Hello,

We supply handling units to builders of packaging lines, who fit them into their own palletizing cells. We need a four-axis palletizing robot arm, complete with its stand and a vacuum gripper for cartons. We expect to take 200 a year.

The arm has to carry 100 kg, tool included, 2.5 m from its waist axis. With that load it makes a quarter turn in 1.5 s, rests for 1.5 s, and repeats this all day. It should swing through at least 270°, and turn the tool at least 270° either way. Between 1.5 and 2.1 m out, the gripper must reach carton tops from 350 mm to 1.7 m above the floor. The tool flange stays level within 0.5° everywhere, and returns to a taught place within 0.5 mm.

The gripper lifts closed cartons of up to 12 kg, even when a third of its face hangs over the edge. If power or air fails, the carton must stay on until the arm has stopped, and the arm must then stand still under full load. Every end of travel needs a mechanical stop that can take a run-on at full speed with full load.

Our customers also fit their own tools, so the flange has to follow ISO 9409-1-125-6-M10. They provide the control cabinet, 400 V three-phase at up to 8 kW, and air at 6 bar in an 8 mm tube. Halls run from -10 to 50 °C. It must stand within a 1 m square on the floor, and the whole unit may weigh 1,200 kg at most.

The maker is a machine works with its own foundry. Permanent dies and moulds do not pay at this number, and two fitters with a crane must be able to put the arm together.

Regards

The designer's answer:

The waist sets the scale. The payload alone is 100 × 2.5² = 625 kg m²; with the arm I estimate 1,140. A quarter turn in 1.5 s, half of it braking, needs 4 × 1.571 / 1.5² = 2.79 rad/s², so 3,180 N m. With equal rest that is 3,180 / √2 = 2,250 N m rms. Any layout has to live with these numbers.

A motor and reducer at the elbow would weigh about 70 kg, and at 80° of lean add 70 × 9.81 × 0.985 = 680 N m to the shoulder. I keep both motors at the shoulder, facing each other. The right one turns the 1,000 mm lower arm. The left one turns a 400 mm crank, which moves the 1,150 mm forearm through a link parallel to the lower arm.

Keeping the flange level could be a fifth motor's job, but that puts mass and one more drive at the wrist. Two rods and an elbow plate form two more parallelograms and do it without control. The price is accurate boring: pivot positions are held to zones of 0.06 to 0.15 mm.

**How high the shoulder must stand**

The far upper corner of the stack decides this. A carton top at 1.7 m puts the wrist pivot at 1,700 + 266 of gripper + 190 = 2,156 mm. On the floor the shoulder would be at 640 mm, and the pivot √(1,610² + 1,516²) = 2,211 mm away. Both links in a straight line give only 2,150. A 600 mm pedestal brings the distance down to 1,852. The four corners of the stacking field then need a lean of -8 to 63° and a forearm droop of -1 to 76°, inside the -40 to 80° and -20 to 82° that I allow.

The pedestal is welded from 100 mm square tube under a 20 mm plate. Its seats are milled after welding, so that welding distortion does not tilt the arm.

**Torque at each axis**

The waist runs over 320°, and ten leads must pass it. Cables outside would have to wrap round the column, so I take a hollow reducer, an RV-320C, with a sleeve of 62 mm bore through it. The motor therefore stands to the right of the axis and drives through a 32:108 gear pair, 35.61 × 108 / 32 = 120.2 in all. A 26 N m servo gives 26 × 120.2 × 0.8 = 2,500 N m, against 2,250. Its 72 N m peak gives 6,920, against 3,180. The reducer allows 3,136 rated and 7,840 peak. Its main bearings take 20.6 kN m of tilting; I estimate 12.1 for a lift during a full-speed swing.

The same motor with a ratio of 117 gives shoulder and crank 2,430 N m rated. At full lean the shoulder has to hold about 2,880, so the motor cannot hold the arm alone. A larger motor would heat itself just standing still. Two nested springs in a can between the elbow and the right cheek pull the arm back: 38 N/mm × 230 mm × 0.205 m = 1,790 N m. What remains for the motor is at most about 1,400 N m over the whole lean. The crank carries 981 N × 1.15 m = 1,130 N m of payload, and about 1,580 with the links.

At the flange, 4.8 × 64.4 × 0.8 gives about 250 N m. A 100 kg load with its centre 300 mm off the axis needs 100 × 0.3² × 2.79 = 25 for a quarter turn in 1.5 s, and somewhat more for its own inertia. The reducer's main bearings also carry the whole tool.

**Castings and pivots**

At 200 a year sand patterns pay, and hollow castings save the welding hours of box sections. Base, turntable, lower arm, crank, link, plate and rods are ductile iron. Forearm and wrist housing are A356-T6: the forearm, about 27 kg, would weigh some 70 in iron, out where it costs most torque. The foundry asks for 1.5° of draft, open ways for the cores and 4 mm of stock on the main machined faces.

Plain bushes would need play, which the 0.5 mm repeatability cannot spare. Each passive pivot of the links gets two opposed taper roller bearings, 60 mm at the elbow, 45 at link, wrist and plate, 30 at the rods, with peeled shims to set them. At 50 °C aluminium grows away from a 95 mm ring by 11e-6 × 95 × 30 = 0.03 mm, so rings go into the forearm with 0.08 mm of interference, and into iron with 0.04.

**Ends of travel**

Waist, shoulder and crank have buffers 2° past the software limits. Shoulder and crank land on five polyurethane blocks on a beam between the cheeks, and the crank at its other end on two smaller buffers on the deck; for the blocks I estimate 910 and 670 J at full speed, and about 300 J more from each motor's rotor. The waist has a 42 mm pin of S355. The drive's peak puts 6,920 / 0.272 = 25.4 kN on it, and 25,400 × 45 / 7,270 = 157 MPa at its root, so it stays straight. In a crash it folds at about 95 kN and absorbs ½ × 1,140 × 2.58² = 3.8 kJ. Four screws release it, bent or straight.

**Holding a carton that hangs over**

Cups on one common line leak as soon as one misses the carton. I use a foam pad with 15 cells, each behind a check valve that shuts when its cell is open. Ten covered cells of 1,371 mm² at 75 kPa pull 1,030 N. If the pad hangs over by a third of its length, nine stay covered and pull 925 N. At 2.5 m and 148°/s a carton feels 17 m/s², so 12 kg needs 12 × 17 / 0.5 + 118 = 526 N at a friction of 0.5.

The wrist's leads run inside the lower arm and the rear half of the forearm, then in a conduit on the forearm's side. Air and tool cable then hang in a loop of at least 735 mm, of which a full turn either way takes about 680.

**Assembly and service**

The pedestal is finished first. Turntable, waist reducer and base are joined and bolted down with eight M20 and two dowels. Crank and lower arm go in between the cheeks together, followed by reducers, motor seats and motors, whose brakes then hold the links. Forearm, drive link, wrist, elbow plate and rods follow. The fork pins and the front rod's pins slide through their bearings without a press. The inner rings of the elbow plate and the rear rod sit tighter, and have to be pressed onto their journals on the standing arm. The balancer is closed in a press on the bench. Nipples and relief valves serve the taper roller bearings; the encoders' battery is changed from outside.

**Check against the request**

- 100 kg at 2.5 m: met for reach and holding torque, with 1,400 N m at the shoulder and 1,580 at the crank against 2,430. Strength and fatigue of castings and pins have still to be worked out before release. At the widest arm angle the flange reaches 2,585 mm; the customer's controller has to stop it at 2,510. The reducers' ratings and outlines must be confirmed with the supplier before patterns are cut.
- Quarter turn: met for peak torque. The rms value leaves a tenth of the motor's torque, and the centre gear alone takes most of that with about 0.08 × 35.61² = 100 kg m². Running all day is therefore not shown: the rms torque must be worked out with rotor and gears, then tested.
- Swing 320°: met. Tool ±360° as drawn: met, but open with the stop it still needs, which must leave 270° either way. Stacking field: met at all four corners.
- Level: I estimate 0.2°; to be tested, as is repeatability.
- 12 kg carton with a third uncovered: met against sliding, on closed board. Tipping of a tall or off-centre carton is to be tested. The suction plate's four screws end in blind threads, as open ones would let air into the corner cells.
- Carton after a failure: to be tested. The waist brake stops the arm in about 0.6 s; I estimate 4 s of grip at a small leak, and less on porous board.
- Standing still: met. The brakes hold 44 × 117 = 5,150 N m, against 2,880 at the shoulder even without the balancer.
- Mechanical stops at full speed: missed in part. The small buffers between the two arms only end a slow overrun, and no buffer is sized for a free fall through the whole range. The two on the deck are to be tested at full speed. Before that, blocks, deck buffers and waist pin must be recalculated with the energy of rotors and gears. The controller has to keep the arm angle between 34 and 154°; the manual gives these limits. The three buffers between the arms must be enlarged to stop both links at full speed with 100 kg; their size and seats have to be worked out. That may cost some arm angle, but 55 to 139° must stay, since the wrist pivot works 1,010 to 2,010 mm from the shoulder. Before anyone works on a shoulder or crank motor or its brake, the lower arm or the forearm must hang in a crane's sling, as it would fall; the manual puts this first in each of those jobs. The waist's pin has to be replaced after a run-on at full speed. The tool axis has only its software limit. It needs a stop between wrist housing and tool flange that takes 100 kg at full speed, with a loose dog that leaves at least 270° either way; this may cost part of the ±360°. The dog's section, and what takes up the blow, have to be worked out.
- Flange standard: met in its sizes, with the 80 mm pilot bore held to H7; at the general ±0.3 mm a customer's tool could jam or sit off centre. 400 V and air connection: met. The 8 kW: missed with the ramp above, as the waist alone peaks at 3,180 × 2.09 / 0.8 = 8.3 kW. The controller should speed up, cruise and brake for 0.5 s each, which takes 3,580 × 1.57 / 0.8 = 7.0 kW for the arm, and about 1 kW more for rotor and gears. That leaves nothing for lifting and motor losses, so the controller must also ease the torque as the speed rises; the total is still to be calculated. Halls of -10 to 50 °C: open. Servos and reducers are commonly rated up to 40 °C, so the suppliers must confirm their torque at 50 °C and a cold start at -10 °C, before both are tested.
- Feet: 890 mm square, met.
- Mass: about 1,056 kg by adding up the pieces, so met, to be weighed. The papers state this sum, since the 920 I first allowed is 136 short for whoever lifts it.
- No permanent dies: met. Assembly by two fitters: to be tested on the first arm.

**Arm stops and tool stop still to be drawn**

The model that follows still has the small buffers between the arms, and no stop on the tool axis. Both changes hold up its release.

design.py (build123d, millimetres) builds the pieces and their assembly, and ends with product, the parts list, where each made piece names the folder of its shop programs. Its other words: bodies: what moves as one, the first standing still; joins: how the copies of a body hold; joints: a tree, each at 0 in the pose drawn; loops: pins that close a linkage; couples: gears, screws, belts and cables; springs: their two ends; cables: drawn only; order: each copy with the way it comes from, and how far; show: about six seconds of the product at work; stands: false if it is held, hung or bolted down; mounted: what a wall, door or bench holds; yearly: how many are made in a year; spec: the ratings, loads, sizes and flows of such a product; drives: what moves each axis; tools: tool points with their payload; unit: two parts of one bought reducer or screw; tolerances: datums, sizes and fits that matter, by piece. Part 1 of 5:

FILE: design.py
"""Four-axis palletizing robot, 100 kg at 2.5 m, on its pedestal, with a foam vacuum gripper."""

import math
from collections import defaultdict, namedtuple
from contextlib import contextmanager
from functools import cache
from itertools import cycle

from build123d import *


# A machined feature. It is cut from the side `way`, on the face at `level`, at each of `spots` (the two other coordinates).
# face: milled flat over d (or length, width, corner), `depth` high, round a spigot `keep`; bore: milled; seat: a fitting bore with a lead-in;
# pilot: a fitting bore under an O-ring's seat; hole, blind, sunk (countersunk), ream, dowel (reamed blind), tap: drilled. `core` is the opening that is already there.
# `turn` swings a drilled feature out of the piece's axes.
Cut = namedtuple("Cut", "kind way level spots d depth core keep pitch turn", defaults=(6, 0, 0, 0, Location()))
Bearing = namedtuple("Bearing", "name bore od width cup collar seal grams")
Motor = namedtuple("Motor", "frame length cap_d cap_h spigot spigot_h circle screw flange shaft shaft_l key end_screw washer rotor socket")
Gear = namedtuple("Gear", "module teeth width")


def polar(radius, angle, centre=(0, 0)):
    return (centre[0] + radius * math.cos(math.radians(angle)), centre[1] + radius * math.sin(math.radians(angle)))


def ring(circle, count, start=0, centre=(0, 0)):
    return [polar(circle / 2, start + 360 * k / count, centre) for k in range(count)]


def corners(a, b, centre=(0, 0)):
    return [(centre[0] + i * a, centre[1] + j * b) for i, j in ((1, 1), (-1, 1), (-1, -1), (1, -1))]


def oblong(length, width, radius, centre=(0, 0)):
    return [(*corner, radius) for corner in corners(length / 2, width / 2, centre)]


def bend(x, z, radius):
    """A rounded corner of an outline."""
    return (x, z, 0, radius)


def plus(a, b):
    return (a[0] + b[0], a[1] + b[1])


def swung(angle, along, across, centre=(0, 0)):
    """The place so far along a line at this angle, and so far to its left."""
    return polar(across, angle + 90, polar(along, angle, centre))


def spoke(angle, centre=(0, 0)):
    """A frame in the arm's plane, with its x at this angle."""
    return Pos(centre[0], 0, centre[1]) * Rot(0, -angle, 0)


# ---------------------------------------------------------------- shop sizes
WAYS = {"+X": (1, 0, 0), "-X": (-1, 0, 0), "+Y": (0, 1, 0), "-Y": (0, -1, 0), "+Z": (0, 0, 1), "-Z": (0, 0, -1)}
SIDES = (("+Y", 1), ("-Y", -1))  # left and right, seen from behind
PITCH = {3: 0.5, 4: 0.7, 5: 0.8, 6: 1, 8: 1.25, 10: 1.5, 12: 1.75, 16: 2, 20: 2.5}
CENTRE = [(0, 0)]
DRAFT = 1.5
SLOPE = math.tan(math.radians(DRAFT))
STOCK = 4  # on cast faces that are machined
LEAD_IN = 0.8
EDGE_BREAK, RIM_R = 0.3, 1.5  # the edges that a hand meets are broken, and the rods' flutes have a rounded rim
SLIP = 0.04  # off every spigot and sliding pin
MILLED = 0.1  # on sliding seats that are too large for the boring head
BORED_UP_TO = 100  # a boring head finishes the pivots' bores; larger seats are milled
SHIM, SHIM_STOCK = 1, 2.5  # peeled at assembly to set each pair of taper roller bearings, which ask for 0.4 to 2
RING_FIT, JOURNAL_FIT = 0.04, 0.02  # interference of bearings: P7 in their housings, m5 on their pins
ALUMINIUM_FIT = 0.08  # cups shrunk into the warmed forearm: 0.015 at the least is left at 50 C
FORK_FIT = 0.02  # g6 off the pins of the forks and of the front rod, which go in on the built arm: they slide through their cones without a press
GLAND, GLAND_DEPTH = 4.8, 4  # an O-ring of 3 mm cord lies in a step this much wider than its spigot
CORD, CORD_ROOM = 3, 2.4  # under a motor's spigot it lies on the floor of the pilot
PLUG, PLUG_PITCH = 12, 1.5  # DIN 908 grease plugs
DRAIN, NIPPLE, GREASE_WAY = 10, 6, 6  # DIN 906 M10x1 outlets of the reducers, DIN 3405 M6x1 nipples and M6x1 relief valves of the pivots
WAY_RING, WAY_CORD, WAY_RING_ROOM = 8, 2, 1.5  # an O-ring, squeezed by a quarter, where a grease way crosses a joint
DOWEL, DOWEL_L, ZERO_PIN = 8, 16, 8  # a dowel clocks each reducer's case and carrier; a gauge pin across each axis sets its zero

# ---------------------------------------------------------------- axes; (x, z) in the arm's plane
PEDESTAL_H = 600
SHOULDER = (275, 640)  # from the middle of the robot's foot
LOWER_ARM, FOREARM, CRANK = 1000, 1150, 400
TAIL_RISE = 2  # degrees by which crank and tail stand above the forearm's line
TAIL = polar(-CRANK, -TAIL_RISE)
REAR_PIN, FRONT_PIN = (-290, 150), (255, 225)  # short sides of the two levelling parallelograms
FLANGE_X, FLANGE_Z = 215, -190  # from the wrist pivot
ANCHOR = plus(SHOULDER, (0, 205))  # the balancer's lower pin
ROD_FOOT = plus(SHOULDER, REAR_PIN)
BASE_TURN, LEAN, DROOP = 40, 19, 38
WAIST_RANGE, LEAN_RANGE, DROOP_RANGE, FLANGE_RANGE = (-160, 160), (-40, 80), (-20, 82), (-360, 360)
ARMS_RANGE = (34, 154)  # the controller's limits on the angle between the arms, 90 + lean - droop
OVERRUN = 2  # degrees from each of these limits to a buffer
BUFFER_D, BUFFER_H, FOLD_BUFFER_D, FOLD_BUFFER_H = 40, 20, 63, 40
BLOCK_L, BLOCK_W, BLOCK_H, BLOCK_PLATE, BLOCK_SCREWS = 60, 80, 50, 5, ring(44, 2, 90, (-15, 0))  # the block buffers of shoulder and crank
# The lower arm's toes and the crank's nose are lugs under their hubs, which end their fall on the turntable's stop beam
BLOCK_R, EAR_BLOCK_Y, NOSE_BLOCK_Y = 176, 100, 16
LUG_FACE, LUG_R, LUG_STOPS_AT = -8, BLOCK_R + BLOCK_L / 2, 270
NOSE_SLOPE, NOSE_BACK = -30, 108
TOE_ANGLE, NOSE_ANGLE = LUG_STOPS_AT - 90 + LEAN_RANGE[1] + OVERRUN, LUG_STOPS_AT + DROOP_RANGE[1] + OVERRUN + TAIL_RISE
CRANK_FOLDED, CRANK_SPREAD = ARMS_RANGE[0] - OVERRUN - TAIL_RISE, ARMS_RANGE[1] + OVERRUN - TAIL_RISE  # from the lower arm, where the two stop each other
ZERO_R, ZERO_ANGLE = 158, -4  # with the lower arm upright and the forearm level, one pin passes the left cheek, toe and nose

# ---------------------------------------------------------------- bought units
ROD_BEARING = Bearing("32006", 30, 55, 17, 13, 35, 7, 170)
LINK_BEARING = Bearing("32009", 45, 75, 20, 15.5, 55, 8, 340)
ELBOW_BEARING = Bearing("32012", 60, 95, 23, 17.5, 70, 8, 590)
CRANK_BEARING, CENTRE_BEARING, INPUT_BEARING = (200, 250, 24), (90, 115, 13), (35, 47, 7)  # 61840-2RS, 61818-2RS, 61807-2RS
BALL_BORE, BALL_OD, BALL_W, BALL_RING_W = 40, 62, 28, 22  # GE40UK-2RS
MAIN_MOTOR = Motor(180, 195, 132, 58, 114.3, 3.2, 200, 12, 18, 35, 79, (10, 8, 50), 12, 8, 104, 40)
WRIST_MOTOR = Motor(130, 104, 100, 32, 110, 6, 145, 8, 12, 22, 40, (6, 6, 25), 6, 3, 72, 23)
WAIST_PINION, CENTRE_GEAR = Gear(2.5, 32, 26), Gear(2.5, 108, 22)
WRIST_PINION, WRIST_GEAR = Gear(1.5, 28, 18), Gear(1.5, 44, 18)
BACKLASH = 0.12
WAIST_RATIO, SHOULDER_RATIO, WRIST_RATIO = 35.61, 117, 41  # of the reducers alone
# The waist's reducer is an RV-320C, and its seats in base and turntable have these sizes; heights are from its carrier's face
WAIST_TORQUES = (3136, 7840)  # N m, rated and at start and stop
WAIST_CASE_D, WAIST_SPIGOT, WAIST_CASE_CIRCLE, WAIST_FLANGE, WAIST_CASE_ENDS = 440, 383, 415, (47, 77), (7, 91)
WAIST_PILOT, WAIST_CARRIER_CIRCLE, WAIST_HOLLOW, WAIST_L = 340, 280, 138, 101
WAIST_CASE_SCREWS = ring(WAIST_CASE_CIRCLE, 16, 11.25)
WAIST_CARRIER_SCREWS = [spot for k in range(-2, 3) for spot in ring(WAIST_CARRIER_CIRCLE, 3, 18 * k)]  # five in each of its three pillars

# ---------------------------------------------------------------- pivots; half widths from the arm's plane
LINK_EYE, LINK_FORK = 35, 66
WRIST_EYE, WRIST_FORK = 54, 85
ELBOW_EYE, ELBOW_FORK = 65, 125
FORK_GAP = 4
SEAL_ROOM = 10  # from an eye's face to the back of its bearing
ROD_EYE, ROD_EYE_R, ROD_GAP = 29, 44, 2
FRONT_ROD_Y, REAR_ROD_Y = 103, 258
SHORT_BOSS, LONG_BOSS = 50, 90
PLATE_Y, PLATE_HUB_Y, PLATE_HUB = 162, 190, 50
BALANCER_Y, BALANCER_EYE = -250, 20
PIN_CIRCLE, ROD_PIN_CIRCLE, ROD_COVER_CIRCLE, PLATE_COVER_CIRCLE, KEEPER_CIRCLE = 70, 48, 70, 94, 114


def eye_cuts(spots, half, bearing, radius, y=0, fit=RING_FIT):
    """An eye for two taper roller bearings, back to back on a middle shoulder."""
    shoulder = bearing.od - 7
    return [cut for way, side in SIDES for cut in (
        Cut("face", way, y + side * half, spots, 2 * radius + 6, core=shoulder - 2 * STOCK),
        Cut("bore", way, y + side * half, spots, shoulder, half + 0.5, shoulder - 2 * STOCK),
        Cut("seat", way, y + side * half, spots, bearing.od - fit, SEAL_ROOM + bearing.width, shoulder))]


def fork_cuts(spot, half, radius):
    """Two ears for a headed pin, which is screwed to the right one."""
    core = LINK_BEARING.collar - 2 * STOCK
    return [*(Cut("face", way, side * half, [spot], 2 * radius + 6, core=core) for way, side in SIDES),
            Cut("seat", "-Y", -half, [spot], LINK_BEARING.collar, 2 * half + 1, core),
            Cut("tap", "-Y", -half, ring(PIN_CIRCLE, 6, 0, spot), 5, 15)]


def boss_cuts(spot, head_y, rod_y):
    """A boss for a rod's pin, whose head is screwed to the face at head_y."""
    head, rod = ("+Y", "-Y") if head_y > rod_y else ("-Y", "+Y")
    return [Cut("face", head, head_y, [spot], 90), Cut("face", rod, rod_y, [spot], 90),
            Cut("seat", rod, rod_y, [spot], ROD_BEARING.collar, abs(head_y - rod_y) + 1),
            Cut("tap", head, head_y, ring(ROD_PIN_CIRCLE, 4, 45, spot), 5, 12)]


def plug_cuts(way, level, spot, passage, height=12):
    return [Cut("face", way, level, [spot], 24, height), Cut("hole", way, level, [spot], PLUG - PLUG_PITCH, passage),
            Cut("tap", way, level, [spot], PLUG, 15, pitch=PLUG_PITCH)]


def port(size, frame, radius, inner, spot=(0, 0)):
    """A thread for a plug or nipple at `radius` on x of the frame, and the grease way from there in to `inner`."""
    return [Cut("tap", "+X", radius, [spot], size, 10, pitch=1, turn=frame), Cut("blind", "+X", radius, [spot], min(GREASE_WAY, size - 1), radius - inner, turn=frame)]


def flush_ports(bearing, spot, angles, radius, half, y=0, parting=0):
    """An inlet behind one end of an eye and an outlet behind the other: new grease drives the old through both bearings"""
    out = half - (bearing.seal + SEAL_ROOM + bearing.width - bearing.cup) / 2
    return [cut for angle, at in zip(angles, (y + out, y - out)) for cut in port(NIPPLE, spoke(angle, spot), radius - SLOPE * (abs(at - parting) - 4), bearing.od / 2 - 2, (at, 0))]


def way_gland(level, spot):
    """The seat of the O-ring round a grease way"""
    return Cut("bore", "+Z", level, [spot], WAY_RING + 2 * WAY_CORD, WAY_RING_ROOM)


def dowel_hole(way, level, spot, tight=False):
    """A dowel is pressed into one piece, and has 0.2 of play in the other"""
    return Cut("dowel" if tight else "blind", way, level, [spot], DOWEL if tight else DOWEL + 0.2, DOWEL_L / 2 + 1)


# ---------------------------------------------------------------- base; z from the robot's foot
BASE_H, BASE_LIFT, BASE_ROOF, BASE_SHOULDER = 222, 14, 192, 188
WAIST_SEAT, HOLLOW_RING = BASE_H - 5, 150  # the reducer's carrier stands in a recess, on an O-ring round its bore
SLEEVE_Z = WAIST_SEAT - CORD_ROOM
BASE_SKIN = [(0, BASE_LIFT), (290, BASE_LIFT), (252, BASE_SHOULDER, 30), (190, 198, 10), (186, BASE_H + STOCK),
             (WAIST_PILOT / 2 - STOCK, BASE_H + STOCK), (WAIST_PILOT / 2 - STOCK - 1, WAIST_SEAT + STOCK, 3), (0, WAIST_SEAT + STOCK)]
FLOOR_D, FLOOR_T, FLOOR_SCREWS = 600, 1.5, ring(578, 8, 22.5)  # the sheet that shuts the base from below, on a bead of sealant
BASE_ROOM = [(0, -30), (FLOOR_D / 2 + 3, -30), (FLOOR_D / 2 + 5, BASE_LIFT), (278, BASE_LIFT), (243, 179, 22), (178, BASE_ROOF - STOCK), (113, BASE_ROOF - STOCK),
             (108, 204, 6), (60, 204, 6), (55, BASE_ROOF - STOCK), (0, BASE_ROOF - STOCK)]
BASE_APRON = [(270, BASE_LIFT), (322, BASE_LIFT), (320, 30, 10), (250, 182), (240, 176)]
APRON_RECESS = [(-52, 52, 12), (52, 52, 12), (100, 200), (-100, 200)]
FOOT_IN, FOOT_OUT, FOOT_H, FOOT_R = 150, 366, 29, 135
FOOT_SEAT = FOOT_H - 1.5
SOLE_IN, SOLE_OUT, SOLE_H = 195, 345, 3  # the raised pad under each foot
SOLES, SOLE_FACE = corners((SOLE_IN + SOLE_OUT) / 2, (SOLE_IN + SOLE_OUT) / 2), (SOLE_OUT - SOLE_IN + 6, SOLE_OUT - SOLE_IN + 6, 10)
FOOT_DOWELS, FOOT_DOWEL = [(236, 236), (-236, -236)], 12
RIB_AT, RIB_W, BLEND_R, BLEND_TOP = 165, 24, 10, 166
BASE_RIB = [(120, BASE_LIFT + 2), (360, BASE_LIFT + 2), (359, 42, 10), (232, BASE_SHOULDER - 3, 40), (120, BASE_SHOULDER - 3)]
PORCH_X, PORCH_W = -335, 350  # the connector box's seat
PORCH_MOUTH, PORCH_FRAME, PORCH_ROOM_W, PORCH_FLOOR, PORCH_ROOF = (250, 122, 12), 20, 330, 30, 172
STOP_R, STOP_HALF, STOP_TOP, STOP_Z = 272, 43, 258, 234  # the waist stop's block
STOP_PLINTH, STOP_PLINTH_TOP, STOP_SLAB, STOP_SLAB_Z = (126, 150, 24), 204, (160, 200, 20), 166  # the roof is thickened over and under it
BOX_Z, BOX_SCREWS = 108, (152, 55)
WAIST_ZERO = (-238, 0)
HARNESS_X, HARNESS_Z, HARNESS_SPAN, HARNESS_H = -200, 122, 170, 30  # the clamp that holds the fixed end of the harness, on two posts
HARNESS_SCREWS = ring(HARNESS_SPAN, 2, 90, (HARNESS_X, 0))
FOOT_BOLTS = corners(312, 228) + corners(228, 312)
EYE_BOLTS = corners(288, 288)
BASE_EARTH, LUG_STACK = (-92, 0), 2
SLEEVE_D, SLEEVE_BORE, SLEEVE_CIRCLE = 70, 62, 92
DRAIN_ANGLE, DRAIN_R, DRAIN_Z, DRAIN_SEAT = 45, 118, 210, 186  # the waist's old grease leaves under the reducer, by a plug in the base's neck
WAIST_DRAIN, WAIST_DOWEL = polar(DRAIN_R, DRAIN_ANGLE), (-WAIST_CARRIER_CIRCLE / 2, 0)
BASE_CUTS = [
    Cut("face", "-Z", 0, SOLES, SOLE_FACE, STOCK + 1),
    Cut("face", "+Z", BASE_H, CENTRE, 380, core=WAIST_PILOT - 3 * STOCK),
    Cut("seat", "+Z", BASE_H, CENTRE, WAIST_PILOT + MILLED, BASE_H - WAIST_SEAT, SLEEVE_D - 2 * STOCK),
    Cut("bore", "+Z", WAIST_SEAT, CENTRE, HOLLOW_RING + 2 * CORD - 0.6, CORD_ROOM, SLEEVE_D - 2 * STOCK),  # its wall grips the O-ring
    Cut("seat", "+Z", SLEEVE_Z, CENTRE, SLEEVE_D + GLAND, GLAND_DEPTH, SLEEVE_D - 2 * STOCK),
    Cut("pilot", "+Z", SLEEVE_Z - GLAND_DEPTH, CENTRE, SLEEVE_D, 24, SLEEVE_D - 2 * STOCK),
    Cut("hole", "+Z", WAIST_SEAT, WAIST_CARRIER_SCREWS, 17.5, 31),
    Cut("face", "+Z", FOOT_SEAT, FOOT_BOLTS + EYE_BOLTS, 44, 4),
    Cut("hole", "+Z", FOOT_SEAT, FOOT_BOLTS, 22, FOOT_H),
    Cut("tap", "+Z", FOOT_SEAT, EYE_BOLTS, 16, FOOT_H + 3),
    Cut("face", "-Z", BASE_ROOF, CENTRE, WAIST_CARRIER_CIRCLE + 40, STOCK + 1, SLEEVE_D - 2 * STOCK),
    Cut("tap", "-Z", BASE_ROOF, [BASE_EARTH], 6, 16),
    Cut("tap", "-Z", HARNESS_Z, HARNESS_SCREWS, 6, 18),
    Cut("tap", "-Z", BASE_LIFT, FLOOR_SCREWS, 5, 10),
    Cut("ream", "+Z", FOOT_H, FOOT_DOWELS, FOOT_DOWEL, FOOT_H + 1),
    Cut("dowel", "+Z", STOP_TOP, [WAIST_ZERO], ZERO_PIN, 16),
    dowel_hole("+Z", WAIST_SEAT, WAIST_DOWEL),
    way_gland(WAIST_SEAT, WAIST_DRAIN),
    Cut("blind", "+Z", WAIST_SEAT, [WAIST_DRAIN], GREASE_WAY - 1, WAIST_SEAT - DRAIN_Z),
    Cut("sunk", "+X", DRAIN_SEAT + 5, [(0, DRAIN_Z)], DRAIN + 2, 5, DRAIN + 9, turn=Rot(0, 0, DRAIN_ANGLE)),  # the plug is sunk into the full wall
    *port(DRAIN, Rot(0, 0, DRAIN_ANGLE), DRAIN_SEAT, DRAIN_R - 3, (0, DRAIN_Z)),
    Cut("tap", "+Z", SLEEVE_Z, ring(SLEEVE_CIRCLE, 4, 45), 6, 13),
    Cut("face", "-X", PORCH_X, [(side * RIB_AT, FOOT_H + 33) for _, side in SIDES], (48, 64, 10), 28),
    Cut("face", "-X", PORCH_X, [(0, FOOT_H + 87)], (PORCH_W + 20, 172, 10), 8),
    Cut("tap", "-X", PORCH_X, corners(*BOX_SCREWS, (0, BOX_Z)), 5, 14),
    *(Cut("tap", way, side * (STOP_HALF + 1), [(-STOP_R, STOP_Z)], 8, 20) for way, side in SIDES)]

# ---------------------------------------------------------------- turntable; z from the robot's foot
TABLE_Z, DECK_Z, GEAR_ROOM_Z, WAIST_MOTOR_Z = 265, 398, 384, 470
TABLE_SEAT, SKIRT_BORE = WAIST_SEAT + WAIST_FLANGE[1], WAIST_CASE_D + 2  # the reducer's flange lies inside the disc's skirt
WAIST_CASE_DOWEL = (0, WAIST_CASE_CIRCLE / 2)
WAIST_MOTOR = polar(WAIST_PINION.module * (WAIST_PINION.teeth + CENTRE_GEAR.teeth) / 2, 260)
TABLE_R, DISC_TOP = 228, 322  # the disc is wide and high enough for the reducer's flange and screws
DRUM_R, TROUGH_FLOOR = 196, 308
TABLE_DISC = [(0, TABLE_Z - STOCK), (TABLE_R, TABLE_Z - STOCK), (TABLE_R, DISC_TOP, 6), (DRUM_R, DISC_TOP + 12, 6), (192, DECK_Z - 2, 14), (0, DECK_Z + 3)]
DISC_ROOT = [(TABLE_R - 8, 300), (TABLE_R + 12, 300), (TABLE_R + 12, TROUGH_FLOOR - 1), (TABLE_R + 1, TROUGH_FLOOR + 1, 8), (TABLE_R - 1, TROUGH_FLOOR + 10), (TABLE_R - 8, TROUGH_FLOOR + 10)]
ZERO_LUG = oblong(48, 24, 11, plus(WAIST_ZERO, (12, 0)))  # it holds the gauge pin outside the reducer's flange
GEAR_ROOM = [(0, 230), (SKIRT_BORE / 2 - STOCK, 230), (SKIRT_BORE / 2 - STOCK, TABLE_SEAT - STOCK, 3), (WAIST_SPIGOT / 2 - STOCK, TABLE_SEAT - STOCK), (WAIST_SPIGOT / 2 - STOCK, 314),
             (181, 324), (180, GEAR_ROOM_Z - 10), (170, GEAR_ROOM_Z), (0, GEAR_ROOM_Z)]  # its wall is haunched into rim and deck
CENTRE_GEAR_Z = 342
CENTRE_BEARING_Z = CENTRE_GEAR_Z + CENTRE_GEAR.width + 5
# a pad under the deck holds the centre gear's bearing, and carries the crank's buffers
DECK_PAD = [(86, -86, 70), (86, 86, 70), (-200, 100), (-200, -100)]
DECK_RIB = [swung(-62, *corner) for corner in corners(85, 34, (120, 0))]  # under the deck: it feeds the pad from the right cheek's root as the iron freezes
CHEEK_IN, CHEEK_OUT, CHEEK_R, CHEEK_WALL, CHEEK_FOOT = 150, 215, 176, 14, 476
TROUGH = [(40, 322, 32), (255, 442, 152), (*SHOULDER, CHEEK_R), (62, 448, -38), (40, 378, 32)]
TROUGH_ROOM = [bend(100, DECK_Z - 3, 6), bend(100, TROUGH_FLOOR, 14), bend(378, TROUGH_FLOOR, 128), bend(394, 464, 4), bend(540, 464, 20), bend(540, 940, 20), bend(-90, 940, 20), bend(-90, DECK_Z - 3, 20)]
CHEEK_POCKET = [(145, TROUGH_FLOOR + 24, 24), (255, TROUGH_FLOOR + 134, 134), (372, 474, 18), (*SHOULDER, -166), (242, 461, 14), (203, 444, -24), (145, 396, 24)]
ROOT_POCKET, ROOT_POCKET_HALF = [(146, 404, 20), (166, 468, 18)], 42  # it thins the stop beam's root for the foundry
EARED_TROUGH = [*TROUGH[:3], (372, 842, -44), (*ANCHOR, 50), (178, 842, -44), *TROUGH[2:]]
ROD_BRACKET = [(175, 750, 30), (*ROD_FOOT, 42), (-300, 520, -340), (44, 378, 25), (72, 385, 20)]
BRACKET_Y, BRACKET_HALF = 184, 11
TOWER_SIDE, TOWER_FOOT = 172, 308
TOWER_ROOM = [(0, 331), (54, 331), (61, 338), (68, GEAR_ROOM_Z), (66, WAIST_MOTOR_Z - 44), (50, WAIST_MOTOR_Z - 14), (50, WAIST_MOTOR_Z + 10), (0, WAIST_MOTOR_Z + 10)]
CASE_D, CASE_FLANGE_D, CASE_CIRCLE, CASE_SCREWS, CASE_Y = 255, 295, 276, 16, 185  # shoulder reducers' seats
CHEEK_HOLE, CHEEK_HOLE_D = (262, 422), 48
DECK_STOP, DECK_SEAT = (-100, 0), (66, 158, 10)
DECK_BUFFERS = ring(92, 2, 90, DECK_STOP)
BUFFER_Z = DECK_Z
STOP_PIN_Z, STOP_SPIGOT, STOP_SOCKET, STOP_BOSS_D, STOP_BOSS_TOP, STOP_CIRCLE = TABLE_SEAT, 100, 12, 124, 332, 76
STOP_BOSS = [(170, -STOP_BOSS_D / 2), *((STOP_R + STOP_BOSS_D / 2, side * STOP_BOSS_D / 2, 60) for side in (-1, 1)), (170, STOP_BOSS_D / 2)]
STOP_RIB = [bend(x, z, 5) for x, z in corners(10, 32, (STOP_R, STOP_BOSS_TOP))]  # from cheek to cheek, over the pin's boss
HEEL_X, HEEL_STOPS_AT = 49, 90 - LEAN_RANGE[0] + OVERRUN
# The stop beam runs from cheek to cheek. The heels meet two blocks on its back; the toes meet two on its front, and the nose a third. Its middle is relieved for the crank
BEAM_X, BEAM_LOW, BEAM_RELIEF = SHOULDER[0] + LUG_FACE - BLOCK_H, SHOULDER[1] - LUG_R - 2, 32
STOP_BEAM = [*(bend(*swung(HEEL_STOPS_AT, HEEL_X - BLOCK_H, z, SHOULDER), 3) for z in (LUG_R - BLOCK_L + 2, LUG_R + 2)),
             bend(BEAM_X - 32, BEAM_LOW, 12), bend(BEAM_X, BEAM_LOW, 3), bend(BEAM_X, BEAM_LOW + BLOCK_L + 4, 3)]
CRANK_SWEEP = [bend(*swung(-DROOP_RANGE[0] + 3, x, z, SHOULDER), 4) for x, z in ((-240, -90), (-60, -104), (-60, 0), (-240, 0))]
BLOCK_SEATS = [*(spoke(HEEL_STOPS_AT - 90, SHOULDER) * Pos(-BLOCK_R, side * EAR_BLOCK_Y, HEEL_X - BLOCK_H) * Rot(0, 0, 180) for _, side in SIDES),
               *(spoke(LUG_STOPS_AT, SHOULDER) * Pos(BLOCK_R, y, LUG_FACE - BLOCK_H) for y in (EAR_BLOCK_Y, NOSE_BLOCK_Y, -EAR_BLOCK_Y))]
CLIP_POST, CLIP_Z, CLIP_REACH = (88, -22), 422, 22  # for the wrist's cables
TABLE_EARTH = (CLIP_POST[0], 6)
TABLE_PLUGS = [("-Y", -246, (WAIST_MOTOR[0], 362), 24), ("+Y", CHEEK_OUT, (60, 362), 56)]
TRANSPORT_HOLE = (150, 366)
RATING_PLATE_AT = (162, 432)
TURNTABLE_CUTS = [
    Cut("face", "-Z", TABLE_SEAT, CENTRE, SKIRT_BORE - 3 * STOCK, STOCK + 1, WAIST_SPIGOT - 2 * STOCK),
    Cut("face", "-Z", TABLE_Z, CENTRE, 2 * TABLE_R + 6, STOCK + 1, SKIRT_BORE - 2 * STOCK),
    Cut("bore", "-Z", TABLE_Z, CENTRE, SKIRT_BORE, TABLE_SEAT - TABLE_Z, SKIRT_BORE - 2 * STOCK),
    Cut("seat", "-Z", TABLE_SEAT, CENTRE, WAIST_SPIGOT + GLAND, GLAND_DEPTH, WAIST_SPIGOT - 2 * STOCK),
    Cut("pilot", "-Z", TABLE_SEAT + GLAND_DEPTH, CENTRE, WAIST_SPIGOT + MILLED, 12, WAIST_SPIGOT - 2 * STOCK),
    Cut("tap", "-Z", TABLE_SEAT, WAIST_CASE_SCREWS, 12, 23),
    dowel_hole("-Z", TABLE_SEAT, WAIST_CASE_DOWEL),
    Cut("seat", "-Z", CENTRE_BEARING_Z - 1, CENTRE, CENTRE_BEARING[1] + 0.03, CENTRE_BEARING[2] + 2, CENTRE_BEARING[1] - 2 * STOCK),  # G7: the outer ring floats
    Cut("ream", "-Z", TABLE_Z, [WAIST_ZERO], ZERO_PIN, 22),
    Cut("face", "-Z", STOP_PIN_Z - STOCK - 2, [(STOP_R, 0)], STOP_BOSS_D + 4, STOP_PIN_Z - TABLE_Z - STOCK - 2, STOP_BOSS_D - 40),  # the disc's skirt, beside the pin
    Cut("face", "-Z", STOP_PIN_Z, [(STOP_R, 0)], STOP_BOSS_D + 4),
    Cut("seat", "-Z", STOP_PIN_Z, [(STOP_R, 0)], STOP_SPIGOT, STOP_SOCKET),
    Cut("hole", "-Z", STOP_PIN_Z + STOP_SOCKET, ring(STOP_CIRCLE, 4, 45, (STOP_R, 0)), 13.5, STOP_BOSS_TOP - STOP_PIN_Z - STOP_SOCKET),
    Cut("face", "+Z", WAIST_MOTOR_Z, [WAIST_MOTOR], (192, 192, 10)),
    Cut("seat", "+Z", WAIST_MOTOR_Z, [WAIST_MOTOR], MAIN_MOTOR.spigot + MILLED, MAIN_MOTOR.spigot_h + CORD_ROOM, 100),
    Cut("tap", "+Z", WAIST_MOTOR_Z, ring(MAIN_MOTOR.circle, 4, 45, WAIST_MOTOR), 12, 25),
    Cut("face", "+Z", DECK_Z - 1, CENTRE, 110, core=76),
    Cut("seat", "+Z", DECK_Z - 1, CENTRE, 90, 10.5, 76),
    Cut("face", "+Z", BUFFER_Z, [DECK_STOP], DECK_SEAT),
    Cut("tap", "+Z", BUFFER_Z, DECK_BUFFERS, 10, 16.5),
    Cut("tap", "+Z", CLIP_Z, [CLIP_POST, TABLE_EARTH], 6, 18),
    *(Cut("tap", "+Z", 0, BLOCK_SCREWS, 8, 18, turn=seat) for seat in BLOCK_SEATS),
    *(cut for way, side in SIDES for cut in (
        Cut("face", way, side * CHEEK_OUT, [SHOULDER], 2 * CHEEK_R, core=CASE_D - 2 * STOCK),
        Cut("bore", way, side * CHEEK_OUT, [SHOULDER], CASE_FLANGE_D + 2, CHEEK_OUT - CASE_Y, CASE_D - 2 * STOCK),
        Cut("seat", way, side * CASE_Y, [SHOULDER], CASE_D + MILLED, CASE_Y - CHEEK_IN + 1, CASE_D - 2 * STOCK),
        Cut("tap", way, side * CASE_Y, ring(CASE_CIRCLE, CASE_SCREWS, 11.25, SHOULDER), 10, 22),
        dowel_hole(way, side * CASE_Y, plus(SHOULDER, (0, CASE_CIRCLE / 2))),
        Cut("tap", way, side * (CHEEK_OUT + STOCK), [TRANSPORT_HOLE], 12, 22))),
    Cut("ream", "+Y", CHEEK_OUT, [polar(ZERO_R, ZERO_ANGLE, SHOULDER)], ZERO_PIN, CHEEK_OUT - CHEEK_IN + 1),
    Cut("face", "-Y", -CHEEK_OUT, [ANCHOR], 116),
    Cut("seat", "-Y", -CHEEK_OUT, [ANCHOR], BALL_BORE, 36),
    Cut("tap", "-Y", 36 - CHEEK_OUT, [ANCHOR], 12, 33),
    Cut("face", "+Y", REAR_ROD_Y - ROD_EYE - ROD_GAP, [ROD_FOOT], 90),
    Cut("seat", "+Y", REAR_ROD_Y - ROD_EYE - ROD_GAP, [ROD_FOOT], ROD_BEARING.collar, 40),
    Cut("tap", "+Y", REAR_ROD_Y - ROD_EYE - ROD_GAP - 40, [ROD_FOOT], 10, 26),
    *(cut for plug in TABLE_PLUGS for cut in plug_cuts(*plug))]

# ---------------------------------------------------------------- links; x along each from its first pivot, z up or to the rear
# An outline runs anticlockwise round circles (x, z, radius) and bends as a belt would; a negative radius is a hollow curve.
ARM_HUB, ARM_SLOT = 140, 62  # half widths at the shoulder
CARRIER_PILOT, CARRIER_CIRCLE = 120, 160
OUTLET_R, OUTLET_ANGLE = 90, 281  # old grease leaves through each carrier and its link; the dowel stands opposite
CARRIER_OUTLET, CARRIER_DOWEL = ring(2 * OUTLET_R, 2, OUTLET_ANGLE)
ARM_SIDE = [(0, 0, 142), (330, -480, -400), (640, -3070, -3000), (LOWER_ARM, 0, 78), (640, 3070, -3000), (330, 480, -400)]
ARM_WIDTHS = [(-150, 141), (560, 102), (1090, 125)]
ARM_WALL = 9
ARM_ROOM = [(60, 0, 82), (640, -3060, -3000), (905, -33, 30), (905, 33, 30), (640, 3060, -3000)]
# the front wall ends on a sloping ledge, which the back of the crank's nose meets when the arms are spread
LEDGE_ANGLE, LEDGE_FACE, LEDGE_T, LEDGE_GAP_Y = CRANK_SPREAD + NOSE_ANGLE + NOSE_SLOPE - 180, NOSE_BACK + BUFFER_H, 22, -28
ARM_LEDGE = [bend(*swung(LEDGE_ANGLE, r, LEDGE_FACE + z), 4) for r, z in ((112, -4), (220, -4), (220, LEDGE_T + 12), (112, LEDGE_T))]
LEDGE_GAP = [bend(*swung(LEDGE_ANGLE, *corner), 10) for corner in corners(40, 50, (118, LEDGE_FACE))]  # for the wrist's cables
ARM_BACK_X, CROTCH_R = 300, 30  # where the rear wall starts, and the corners in which it meets the ears of both forks
ARM_FOOT_GAP = [bend(-200, -220, 10), bend(194, -220, 10), *(bend(*swung(LEDGE_ANGLE, r, LEDGE_FACE), 6) for r in (166, 60)),
                bend(140, 40, 8), bend(ARM_BACK_X, 40, 20), bend(ARM_BACK_X, 220, 10), bend(-200, 220, 10)]
TOE_HALF, ARM_OUTLET_Y = 137, -100
LUG_DRAFT = SLOPE * EAR_BLOCK_Y  # toes and heels stand so far proud at the parting
ARM_TOE = [bend(x, z, 5) for x, z in ((110, LUG_FACE - LUG_DRAFT), (LUG_R + 2, LUG_FACE - LUG_DRAFT), (LUG_R, 16), (110, 46))]
# when the arms fold, a pad on the crank meets a buffer on a bar across the inside of the lower arm
FOLD_R, FOLD_PAD = 216, 40
FOLD_SEAT = -FOLD_PAD - FOLD_BUFFER_H
FOLD_BAR = [bend(*swung(CRANK_FOLDED, *corner), 4) for corner in corners(35, 17, (FOLD_R, FOLD_SEAT - 17))]
ARM_CLIP, ARM_EARTH, ARM_CLIP_Z = (286, -22), (286, 12), -58
# the upper clip stands on the right wall, and is reached through the left wall's hole; the upper earth post stands behind the window
UPPER_CLIP, UPPER_EARTH = Pos(576, -78, 0) * Rot(0, 0, -16) * Rot(-90, 0, 0), Pos(770, 24, 46) * Rot(180, 0, 0)
ARM_HEEL = [bend(HEEL_X - LUG_DRAFT, 100, 8), bend(118, 100, 8), bend(68, LUG_R - 7, 8), bend(HEEL_X - LUG_DRAFT, LUG_R + 1, 8)]
ARM_HEAD_GAP = [(870, -100, 40), (1100, -100, 40), (1100, 100, 40), (875, 100, 40)]
ARM_WINDOW = (710, 104, 50)  # the slot in the front wall: where it starts, its width, and the radius of its end
ARM_HOLES, ARM_HOLE_D = [(372, 0), (628, 0)], 50
LOWER_ARM_CUTS = [
    Cut("face", "-Y", -ARM_HUB, CENTRE, 290, core=CARRIER_PILOT - 2 * STOCK),
    Cut("seat", "-Y", -ARM_HUB, CENTRE, CARRIER_PILOT + MILLED, 8, CARRIER_PILOT - 2 * STOCK),
    Cut("tap", "-Y", -ARM_HUB, ring(CARRIER_CIRCLE, 8), 16, 28),
    dowel_hole("-Y", -ARM_HUB, CARRIER_DOWEL),
    Cut("blind", "-Y", -ARM_HUB, [CARRIER_OUTLET], GREASE_WAY - 1, ARM_HUB + ARM_OUTLET_Y),
    *port(DRAIN, spoke(OUTLET_ANGLE), 139.5, OUTLET_R - 3, (ARM_OUTLET_Y, 0)),
    Cut("tap", "+Z", FOLD_SEAT, [(FOLD_R, 0)], 10, 18, turn=spoke(CRANK_FOLDED)),
    Cut("tap", "+Z", ARM_CLIP_Z, [ARM_CLIP, ARM_EARTH], 6, 16),
    *(Cut("tap", "+Z", 0, CENTRE, 6, 16, turn=post) for post in (UPPER_CLIP, UPPER_EARTH)),
    Cut("ream", "+Y", TOE_HALF, [polar(ZERO_R, ZERO_ANGLE - 90)], ZERO_PIN, TOE_HALF - ARM_SLOT + 1),
    Cut("face", "+Y", ARM_HUB - 2, CENTRE, 290, 8, core=236),
    Cut("seat", "+Y", ARM_HUB - 2, CENTRE, CRANK_BEARING[1] + 0.03, 35, 236),  # G7: the outer ring floats, with 3 of room behind it: the two reducers alone set the arm along its axis
    *(Cut("face", way, side * ELBOW_FORK, [(LOWER_ARM, 0)], 160, core=ELBOW_BEARING.collar - 2 * STOCK) for way, side in SIDES),
    Cut("seat", "-Y", -ELBOW_FORK, [(LOWER_ARM, 0)], ELBOW_BEARING.collar, 2 * ELBOW_FORK + 1, ELBOW_BEARING.collar - 2 * STOCK),  # in one set-up with the carrier's pilot
    Cut("seat", "+Y", ELBOW_FORK, [(LOWER_ARM, 0)], ELBOW_BEARING.collar + 0.4, 1.5, ELBOW_BEARING.collar - 2 * STOCK),
    Cut("tap", "+Y", ELBOW_FORK, ring(KEEPER_CIRCLE, 6, 0, (LOWER_ARM, 0)), 8, 16)]

CRANK_HUB_Y, CRANK_HALF = 56, 26
CRANK_SIDE = [(0, 0, 104), bend(-190, 26, 200), (-CRANK + 40, 0, 54), bend(-290, -82, 200)]
CRANK_EARS = [(-CRANK, 0, 66), (-292, -18, 48)]
CRANK_EAR_WIDTHS = [(-480, 67), (-320, 67, 60), (-235, 18)]
CRANK_POCKET = [(-148, -22, 38), (-200, -24, 34)]
CRANK_GAP = [bend(-345, -100, 10), bend(-324, -34, 50), bend(-308, 0, 30), bend(-215, 62, 10), bend(-215, 170, 10), bend(-500, 170, 10), bend(-500, -100, 10)]
NOSE_Y = CRANK_HUB_Y + 2
CRANK_NOSE = [bend(80, LUG_FACE, 5), bend(LUG_R, LUG_FACE, 5), *(bend(*swung(NOSE_SLOPE, *corner), 6) for corner in ((176, NOSE_BACK), (24, NOSE_BACK), (0, 80)))]
NOSE_BUFFERS = [(135, 38), (135, -4)]  # on its back
CRANK_PAD = [bend(x, z, 4) for x, z in corners(34, 12, (-FOLD_R, FOLD_PAD - 12))]
CRANK_CUTS = [
    Cut("face", "+Y", CRANK_HUB_Y, CENTRE, 216, core=CARRIER_PILOT - 2 * STOCK),
    Cut("seat", "+Y", CRANK_HUB_Y, CENTRE, CARRIER_PILOT + MILLED, 8, CARRIER_PILOT - 2 * STOCK),
    Cut("tap", "+Y", CRANK_HUB_Y, ring(CARRIER_CIRCLE, 8, 22.5), 16, 28),
    dowel_hole("+Y", CRANK_HUB_Y, polar(OUTLET_R, 180 - OUTLET_ANGLE)),
    Cut("blind", "+Y", CRANK_HUB_Y, [polar(OUTLET_R, -OUTLET_ANGLE)], GREASE_WAY - 1, CRANK_HUB_Y),
    *port(DRAIN, spoke(-OUTLET_ANGLE), CRANK_SIDE[0][2], OUTLET_R - 3),
    Cut("tap", "+Z", NOSE_BACK, NOSE_BUFFERS, 8, 18, turn=spoke(NOSE_ANGLE + NOSE_SLOPE)),
    Cut("dowel", "+Y", NOSE_Y, [polar(ZERO_R, ZERO_ANGLE + TAIL_RISE)], ZERO_PIN, 10),
    *fork_cuts((-CRANK, 0), LINK_FORK, 48)]

LINK_HALF, LINK_WEB, LINK_EYE_R = 29, 4.5, 56
LINK_SIDE = [(0, 0, LINK_EYE_R), (250, -130, -150), (770, -130, -150), (LOWER_ARM, 0, LINK_EYE_R), (790, 30, 120), (230, 30, 120)]
LINK_POCKET = [(100, 31, 40), (249, -130, -163), (771, -130, -163), (905, 31, 40), (790, 30, 107), (230, 30, 107)]
LINK_CUTS = [*eye_cuts([(0, 0), (LOWER_ARM, 0)], LINK_EYE, LINK_BEARING, LINK_EYE_R),
             *flush_ports(LINK_BEARING, (0, 0), (215, 135), LINK_EYE_R + 1, LINK_EYE), *flush_ports(LINK_BEARING, (LOWER_ARM, 0), (0, 55), LINK_EYE_R + 1, LINK_EYE)]

FOREARM_SIDE = [(*TAIL, 50), bend(-165, 42, 170), (0, 0, 74), bend(150, 36, 240), bend(560, 28, 3000), (FOREARM, 0, 55), bend(420, 162, 4000), bend(-130, 176, 600)]
FOREARM_WIDTHS = [(-470, 65), (1220, 51)]
FOREARM_WALL = 10
ELBOW_EYE_R, WRIST_EYE_R = 75, 56

HUB_PAD_Z, HUB_CLIP, HUB_EARTH = -78, (16, 0), (-32, 0)  # a pad under the elbow's eye takes a cable clip and an earth screw
HUB_PAD = [bend(x, z, 4) for x, z in corners(36, 14, (-8, HUB_PAD_Z + 14))]
FOREARM_ROOM = [(-324, 42, 35), bend(-165, 58, 100), (-84, 8, 13), (0, 0, -68), (83, 8, 13), bend(146, 50, 100), bend(560, 38, 3000), (1045, 17, 42),
                bend(420, 152, 4000), bend(-128, 166, 590)]
TAIL_GAP = [bend(-215, -100, 10), bend(-215, 54, 10), bend(-342, 54, 10), bend(-378, 110, 10), bend(-500, 110, 10), bend(-500, -100, 10)]
FOREARM_HOLE, FOREARM_HOLE_D = (332, 92), 46
CONDUIT_SLOT, CONDUIT_SLOT_SIZE, CONDUIT_SLOT_Y = (528, 86), (96, 40), -52
CONDUIT_ENTRY, ENTRY_D = spoke(206, (134, 12)), 40  # a cored hole with a flat rim, square to the underside
CLAMPS, CLAMP_Y, CLAMP_SPAN = [(690, 72), (880, 50)], -58, 48
CLAMP_SLOPE = math.degrees(math.atan2(CLAMPS[1][1] - CLAMPS[0][1], CLAMPS[1][0] - CLAMPS[0][0]))
FOREARM_TOP_HOLES, FOREARM_TOP = corners(45, 24, (310, 0)), 166
FOREARM_CUTS = [
    *eye_cuts(CENTRE, ELBOW_EYE, ELBOW_BEARING, ELBOW_EYE_R, fit=ALUMINIUM_FIT), *eye_cuts([(FOREARM, 0)], WRIST_EYE, LINK_BEARING, WRIST_EYE_R, fit=ALUMINIUM_FIT),
    *flush_ports(ELBOW_BEARING, (0, 0), (235, 305), ELBOW_EYE_R, ELBOW_EYE), *flush_ports(LINK_BEARING, (FOREARM, 0), (70, 275), WRIST_EYE_R, WRIST_EYE),
    Cut("tap", "-Z", HUB_PAD_Z, [HUB_CLIP, HUB_EARTH], 6, 16),
    *fork_cuts(TAIL, LINK_FORK, 46),
    Cut("face", "-Y", CLAMP_Y, CLAMPS, 76),
    Cut("tap", "-Y", CLAMP_Y, [spot for clamp in CLAMPS for spot in ring(CLAMP_SPAN, 2, 90 + CLAMP_SLOPE, clamp)], 6, 16),
    Cut("tap", "+Z", FOREARM_TOP, FOREARM_TOP_HOLES, 10, 20)]

PLATE_HALF, PLATE_WEB = 14, 5
PLATE_SIDE = [(0, 0, 58), (*FRONT_PIN, 42), (*REAR_PIN, 42), bend(-150, 72, 200)]
PLATE_POCKET = [(-62, 68, 14), (45, 78, 14), (178, 204, 12), (-195, 148, 12)]
PLATE_HOLE, PLATE_HOLE_D = (-75, 128), 60
FRONT_BOSS_Y = FRONT_ROD_Y + ROD_EYE + ROD_GAP
REAR_BOSS_Y = REAR_ROD_Y - ROD_EYE - ROD_GAP
HORN_Y = FRONT_ROD_Y - ROD_EYE - ROD_GAP
PLATE_CUTS = [
    *eye_cuts(CENTRE, PLATE_HUB, LINK_BEARING, 60, PLATE_HUB_Y),
    Cut("tap", "+Y", PLATE_HUB_Y + PLATE_HUB, ring(PLATE_COVER_CIRCLE, 6), 5, 12),
    *flush_ports(LINK_BEARING, (0, 0), (210, 270), 60, PLATE_HUB, PLATE_HUB_Y, PLATE_Y),
    *boss_cuts(FRONT_PIN, FRONT_BOSS_Y + SHORT_BOSS, FRONT_BOSS_Y), *boss_cuts(REAR_PIN, REAR_BOSS_Y - LONG_BOSS, REAR_BOSS_Y)]

ROD_HALF, ROD_WEB, ROD_DEPTH, ROD_NECK_R = 17, 4, 28, 120


def rod_cuts(length, covers):
    """covers: the side of the cover at each end."""
    ends = [(0, 0), (length, 0)]
    return [*eye_cuts(ends, ROD_EYE, ROD_BEARING, ROD_EYE_R), *(cut for end in ends for cut in flush_ports(ROD_BEARING, end, (90, -90), ROD_EYE_R, ROD_EYE)),
            *(Cut("tap", way, WAYS[way][1] * ROD_EYE, ring(ROD_COVER_CIRCLE, 6, 0, end), 5, 12) for way, end in zip(covers, ends))]


FRONT_ROD_CUTS, REAR_ROD_CUTS = rod_cuts(FOREARM, ("-Y", "+Y")), rod_cuts(LOWER_ARM, ("+Y", "+Y"))

# ---------------------------------------------------------------- wrist housing; from the wrist pivot
WRIST_FLOOR, WRIST_MOTOR_Z = -105, -40
FLANGE_AXIS = (FLANGE_X, 0)
WRIST_MOTOR_AT = (FLANGE_X, -WRIST_PINION.module * (WRIST_PINION.teeth + WRIST_GEAR.teeth) / 2)
WRIST_SPIGOT, WRIST_CASE_D, WRIST_CASE_CIRCLE = 130, 172, 152
# the wrist gear runs between two bearings: one in the roof of its room, and one in a plate that is pressed in under it
WRIST_ROOF, GEAR_PLATE_Z, GEAR_PLATE_D, GEAR_PLATE_T = -61, -95, 90, 10
WRIST_BEAM = [(0, 0, 54), (130, -75, 25), (200, -80, 20), (200, -62, 18), (120, 10, -55)]
WRIST_GAP = [(0, 0, 62), (70, 150, 10), (-90, 150, 10), (-90, -120, 10), (10, -120, 10)]
WRIST_THROAT = [(20, 10, 42), (120, 10, 42)]
WRIST_BOWL = [(0, WRIST_FLOOR - STOCK), (96, WRIST_FLOOR - STOCK), (96, -92, 3), (108, -88, 5), (106, -70, 8), (98, -60, 8), (86, 48, 5), (74, 48, 5),
              (80, WRIST_MOTOR_Z - 2, 6), (0, WRIST_MOTOR_Z - 2)]
HORN_MID, HORN_HALF = 49, 19
HORN_SIDE = [(10, 0, 28), (150, -55, 20), (262, -55, 20), (*FRONT_PIN, 30)]
HORN_WINDOW = [(112, 28, 22), (160, -5, 25), (205, -5, 25), (216, 135, 14)]
WRIST_ROOTS = [(194, HORN_MID + HORN_HALF, WRIST_MOTOR_Z - 3), (92, HORN_MID + HORN_HALF, -39), (68, HORN_MID - HORN_HALF, -31), (298, -30, WRIST_MOTOR_Z - 3)]  # of the horn and the bowl's wall
WRIST_PAD, WRIST_SIDE_Y = 140, -122
GUARD_SCREWS = [(185, -70), (262, -70)]
WRIST_PLUGS = [("+Y", 103, (FLANGE_X, -78), 68)]  # grease goes in here, and out at the tool flange
WRIST_ZERO_X, WRIST_ZERO = FLANGE_X + 103, [(0, -78)]  # a gauge with two pins joins this hole to the one in the flange's rim
WRIST_CUTS = [
    Cut("face", "-Z", WRIST_FLOOR, [FLANGE_AXIS], 200, core=80),
    Cut("seat", "-Z", WRIST_FLOOR, [FLANGE_AXIS], WRIST_SPIGOT + GLAND, GLAND_DEPTH, 80),
    Cut("pilot", "-Z", WRIST_FLOOR + GLAND_DEPTH, [FLANGE_AXIS], WRIST_SPIGOT + MILLED, 6, 80),
    Cut("seat", "-Z", GEAR_PLATE_Z, [FLANGE_AXIS], GEAR_PLATE_D, GEAR_PLATE_T, 80),
    Cut("bore", "-Z", WRIST_ROOF, [FLANGE_AXIS], INPUT_BEARING[1] - 4, INPUT_BEARING[2] + 2),
    Cut("seat", "-Z", WRIST_ROOF, [FLANGE_AXIS], INPUT_BEARING[1], INPUT_BEARING[2] + 0.5, INPUT_BEARING[1] - 4),
    Cut("tap", "-Z", WRIST_FLOOR, ring(WRIST_CASE_CIRCLE, 8, 22.5, FLANGE_AXIS), 8, 21),
    dowel_hole("-Z", WRIST_FLOOR, (FLANGE_X + WRIST_CASE_CIRCLE / 2, 0)),
    Cut("face", "+Z", WRIST_MOTOR_Z, [WRIST_MOTOR_AT], (WRIST_PAD + 4, WRIST_PAD + 2, 25)),
    Cut("seat", "+Z", WRIST_MOTOR_Z, [WRIST_MOTOR_AT], WRIST_MOTOR.spigot + MILLED, WRIST_MOTOR.spigot_h + CORD_ROOM, 52),
    Cut("tap", "+Z", WRIST_MOTOR_Z, ring(WRIST_MOTOR.circle, 4, 45, WRIST_MOTOR_AT), 8, 16),
    *fork_cuts((0, 0), WRIST_FORK, 48), *boss_cuts(FRONT_PIN, HORN_Y - SHORT_BOSS, HORN_Y),
    Cut("face", "-Y", WRIST_SIDE_Y, [(FLANGE_X, -66)], (WRIST_PAD + 10, 76, 10)),
    Cut("tap", "-Y", WRIST_SIDE_Y, GUARD_SCREWS, 8, 16),
    Cut("face", "+X", WRIST_ZERO_X, WRIST_ZERO, 24, 12), Cut("dowel", "+X", WRIST_ZERO_X, WRIST_ZERO, ZERO_PIN, 12),
    *(cut for plug in WRIST_PLUGS for cut in plug_cuts(*plug))]

# ---------------------------------------------------------------- balancer; z up its axis, from the upper pin
CAN_D, CAN_WALL, CAN_TOP, CAN_L, CAN_CIRCLE, CAN_SCREWS = 152, 12, -72, 548, 140, 8
CAN_BORE = CAN_D - 2 * CAN_WALL + 0.4  # honed to H8 from cold-drawn tube
CAN_SPIGOT = CAN_BORE - 0.3
ROD_D, EYE_NECK = 30, 100
HEAD_DISC = [(0, CAN_TOP - 5), (CAN_D / 2, CAN_TOP - 5), (CAN_D / 2, CAN_TOP + 17, 3), (0, CAN_TOP + 24)]
HEAD_FLATS = 148  # two flats for the vise
HEAD_LUG = [(0, 0, 52), (-46, -56, 8), (46, -56, 8)]
EYE_SIDE = [(0, 0, 45), (18, EYE_NECK + STOCK - 8, 8), (-18, EYE_NECK + STOCK - 8, 8)]
BALL_CUTS = [*(Cut("face", way, side * BALANCER_EYE, CENTRE, 94, 8, 48) for way, side in SIDES),
             Cut("bore", "-Y", -BALANCER_EYE, CENTRE, 56, 2 * BALANCER_EYE + 1, 48),
             Cut("seat", "-Y", -BALANCER_EYE, CENTRE, BALL_OD - RING_FIT, BALANCER_EYE + BALL_RING_W / 2, 56)]
HEAD_CUTS = [Cut("face", "-Z", CAN_TOP, CENTRE, CAN_D + 24, 9, keep=CAN_SPIGOT),
             Cut("face", "+Z", CAN_TOP + 12, ring(CAN_CIRCLE, CAN_SCREWS, 22.5), 14, 8),
             Cut("hole", "-Z", CAN_TOP, ring(CAN_CIRCLE, CAN_SCREWS, 22.5), 6.6, 20), *BALL_CUTS]
EYE_CUTS = [*BALL_CUTS, Cut("face", "+Z", EYE_NECK, CENTRE, 80), Cut("tap", "+Z", EYE_NECK, CENTRE, 16, 34)]

# ---------------------------------------------------------------- turned pieces: outside and bore as (diameter, z), from the lower end up
Turned = namedtuple("Turned", "outside inside cuts", defaults=((), ()))


def steps(z, *runs):
    """From z upward; each run is (diameter, the z where it ends)."""
    points = []
    for d, end in runs:
        points += [(d, z), (d, end)]
        z = end
    return points


CAP_T, CAP_D, PIN_TIP, PIN_TIP_L, CAP_CIRCLE = 6, 84, 40, 12, 22
WASHER_T, SUNK_M10, SUNK_M8 = 8, 22.4, 17.92  # heads to ISO 10642
ROD_BACK = ROD_EYE - SEAL_ROOM
ROD_JOURNAL, LINK_JOURNAL = ROD_BEARING.bore + JOURNAL_FIT, LINK_BEARING.bore + JOURNAL_FIT
FORK_JOURNAL, ELBOW_JOURNAL, FRONT_ROD_JOURNAL = LINK_BEARING.bore - FORK_FIT, ELBOW_BEARING.bore - FORK_FIT, ROD_BEARING.bore - FORK_FIT


def fork_pin(eye, fork):
    back = eye - SEAL_ROOM
    return Turned(steps(-back - PIN_TIP_L, (PIN_TIP - SLIP, 1 - back), (FORK_JOURNAL, back), (LINK_BEARING.collar - SLIP, fork), (CAP_D, fork + CAP_T)), (),
                  [Cut("hole", "+Z", fork + CAP_T, ring(PIN_CIRCLE, 6), 5.5, CAP_T), Cut("tap", "-Z", -back - PIN_TIP_L, ring(CAP_CIRCLE, 3), 8, 17)])


def rod_pin(boss_w, journal):
    head = ROD_EYE + ROD_GAP + boss_w
    return Turned(steps(SHIM - ROD_BACK, (journal, ROD_BACK), (ROD_BEARING.collar - SLIP, head), (62, head + CAP_T)), (),
                  [Cut("hole", "+Z", head + CAP_T, ring(ROD_PIN_CIRCLE, 4, 45), 5.5, CAP_T), Cut("tap", "-Z", SHIM - ROD_BACK, CENTRE, 10, 20)])


def bearing_cover(bearing, d, circle):
    return Turned(steps(-3, (bearing.od - SLIP, 0), (d, CAP_T)), steps(-3, (bearing.od - 11, 0), (0, CAP_T)), [Cut("hole", "+Z", CAP_T, ring(circle, 6), 5.5, CAP_T)])


def end_washer(d):
    return Turned(steps(0, (d, WASHER_T)), [(11, 0), (11, WASHER_T - (SUNK_M10 - 11) / 2), (SUNK_M10, WASHER_T)])


LINK_PIN, WRIST_PIN = fork_pin(LINK_EYE, LINK_FORK), fork_pin(WRIST_EYE, WRIST_FORK)
CAP_L = SEAL_ROOM + LINK_FORK - LINK_EYE + CAP_T
PIVOT_CAP = Turned(steps(0, (LINK_BEARING.collar - SLIP, CAP_L - CAP_T + 1), (CAP_D, CAP_L)), steps(0, (PIN_TIP, PIN_TIP_L + SHIM), (0, CAP_L)),
                   [Cut("bore", "+Z", CAP_L, ring(CAP_CIRCLE, 3), 15, 9), Cut("hole", "+Z", CAP_L - 9, ring(CAP_CIRCLE, 3), 9, CAP_L - 9 - PIN_TIP_L)])
SHORT_ROD_PIN, LONG_ROD_PIN = rod_pin(SHORT_BOSS, FRONT_ROD_JOURNAL), rod_pin(LONG_BOSS, ROD_JOURNAL)
FOOT_PIN = Turned(steps(SHIM - ROD_BACK, (ROD_JOURNAL, ROD_BACK), (ROD_BEARING.collar - SLIP, ROD_EYE + ROD_GAP + 40)), steps(SHIM - ROD_BACK, (11, ROD_EYE + ROD_GAP + 40)))
ROD_COVER, PLATE_COVER = bearing_cover(ROD_BEARING, CAP_D, ROD_COVER_CIRCLE), bearing_cover(LINK_BEARING, 114, PLATE_COVER_CIRCLE)
ROD_WASHER, PLATE_WASHER = end_washer(39), end_washer(56)

ELBOW_BACK, BALL_IN, BALL_OUT = ELBOW_EYE - SEAL_ROOM, BALANCER_Y + BALL_W / 2, BALANCER_Y - BALL_W / 2
PLATE_BACKS = (PLATE_HUB_Y - PLATE_HUB + SEAL_ROOM, PLATE_HUB_Y + PLATE_HUB - SEAL_ROOM)
KEEPER_T, KEEPER_BITE = 13, 0.3  # it stands so far off the arm, and clamps the shaft's collar against turning
ELBOW_SHAFT = Turned(steps(BALL_OUT + 1, (BALL_BORE - SLIP, SHIM - ELBOW_BACK), (ELBOW_JOURNAL, ELBOW_BACK), (ELBOW_BEARING.collar - SLIP, ELBOW_FORK),
                           (82, ELBOW_FORK + 6), (LINK_BEARING.collar - SLIP, PLATE_BACKS[0]), (LINK_JOURNAL, PLATE_BACKS[1] - SHIM)), (),
                     [Cut("tap", "+Z", PLATE_BACKS[1] - SHIM, CENTRE, 10, 20), Cut("tap", "-Z", BALL_OUT + 1, CENTRE, 12, 28)])
ELBOW_KEEPER = Turned(steps(0, (140, KEEPER_T)), steps(0, (82.2, 6 - KEEPER_BITE), (58, KEEPER_T)), [Cut("sunk", "+Z", KEEPER_T, ring(KEEPER_CIRCLE, 6), 9, KEEPER_T, SUNK_M8)])
SLEEVE_L = -BALL_IN - ELBOW_BACK
ELBOW_SLEEVE = Turned(steps(0, (ELBOW_BEARING.collar - SLIP, ELBOW_FORK - ELBOW_BACK + 1), (88, SLEEVE_L - 14), (48, SLEEVE_L)), steps(0, (BALL_BORE, SLEEVE_L)))
BALL_CAP_FLOOR = 9
BALL_CAP = Turned(steps(0, (48, 11), (78, 21)), steps(0, (13.5, BALL_CAP_FLOOR), (20, 21)))
ANCHOR_PIN = Turned(steps(-35, (BALL_BORE - SLIP, 0), (48, -BALL_IN - CHEEK_OUT), (BALL_BORE - SLIP, -BALL_OUT - CHEEK_OUT - 1)), steps(-35, (13.5, -BALL_OUT - CHEEK_OUT - 1)))

MOTOR_SEAT_H, MOTOR_SEAT_FLANGE, CASE_SPIGOT, INPUT_HUB = 75, 15, 232, 50
SEAT_PLUGS = [("+Y", 119, (0, 42), 38)]  # grease goes in here
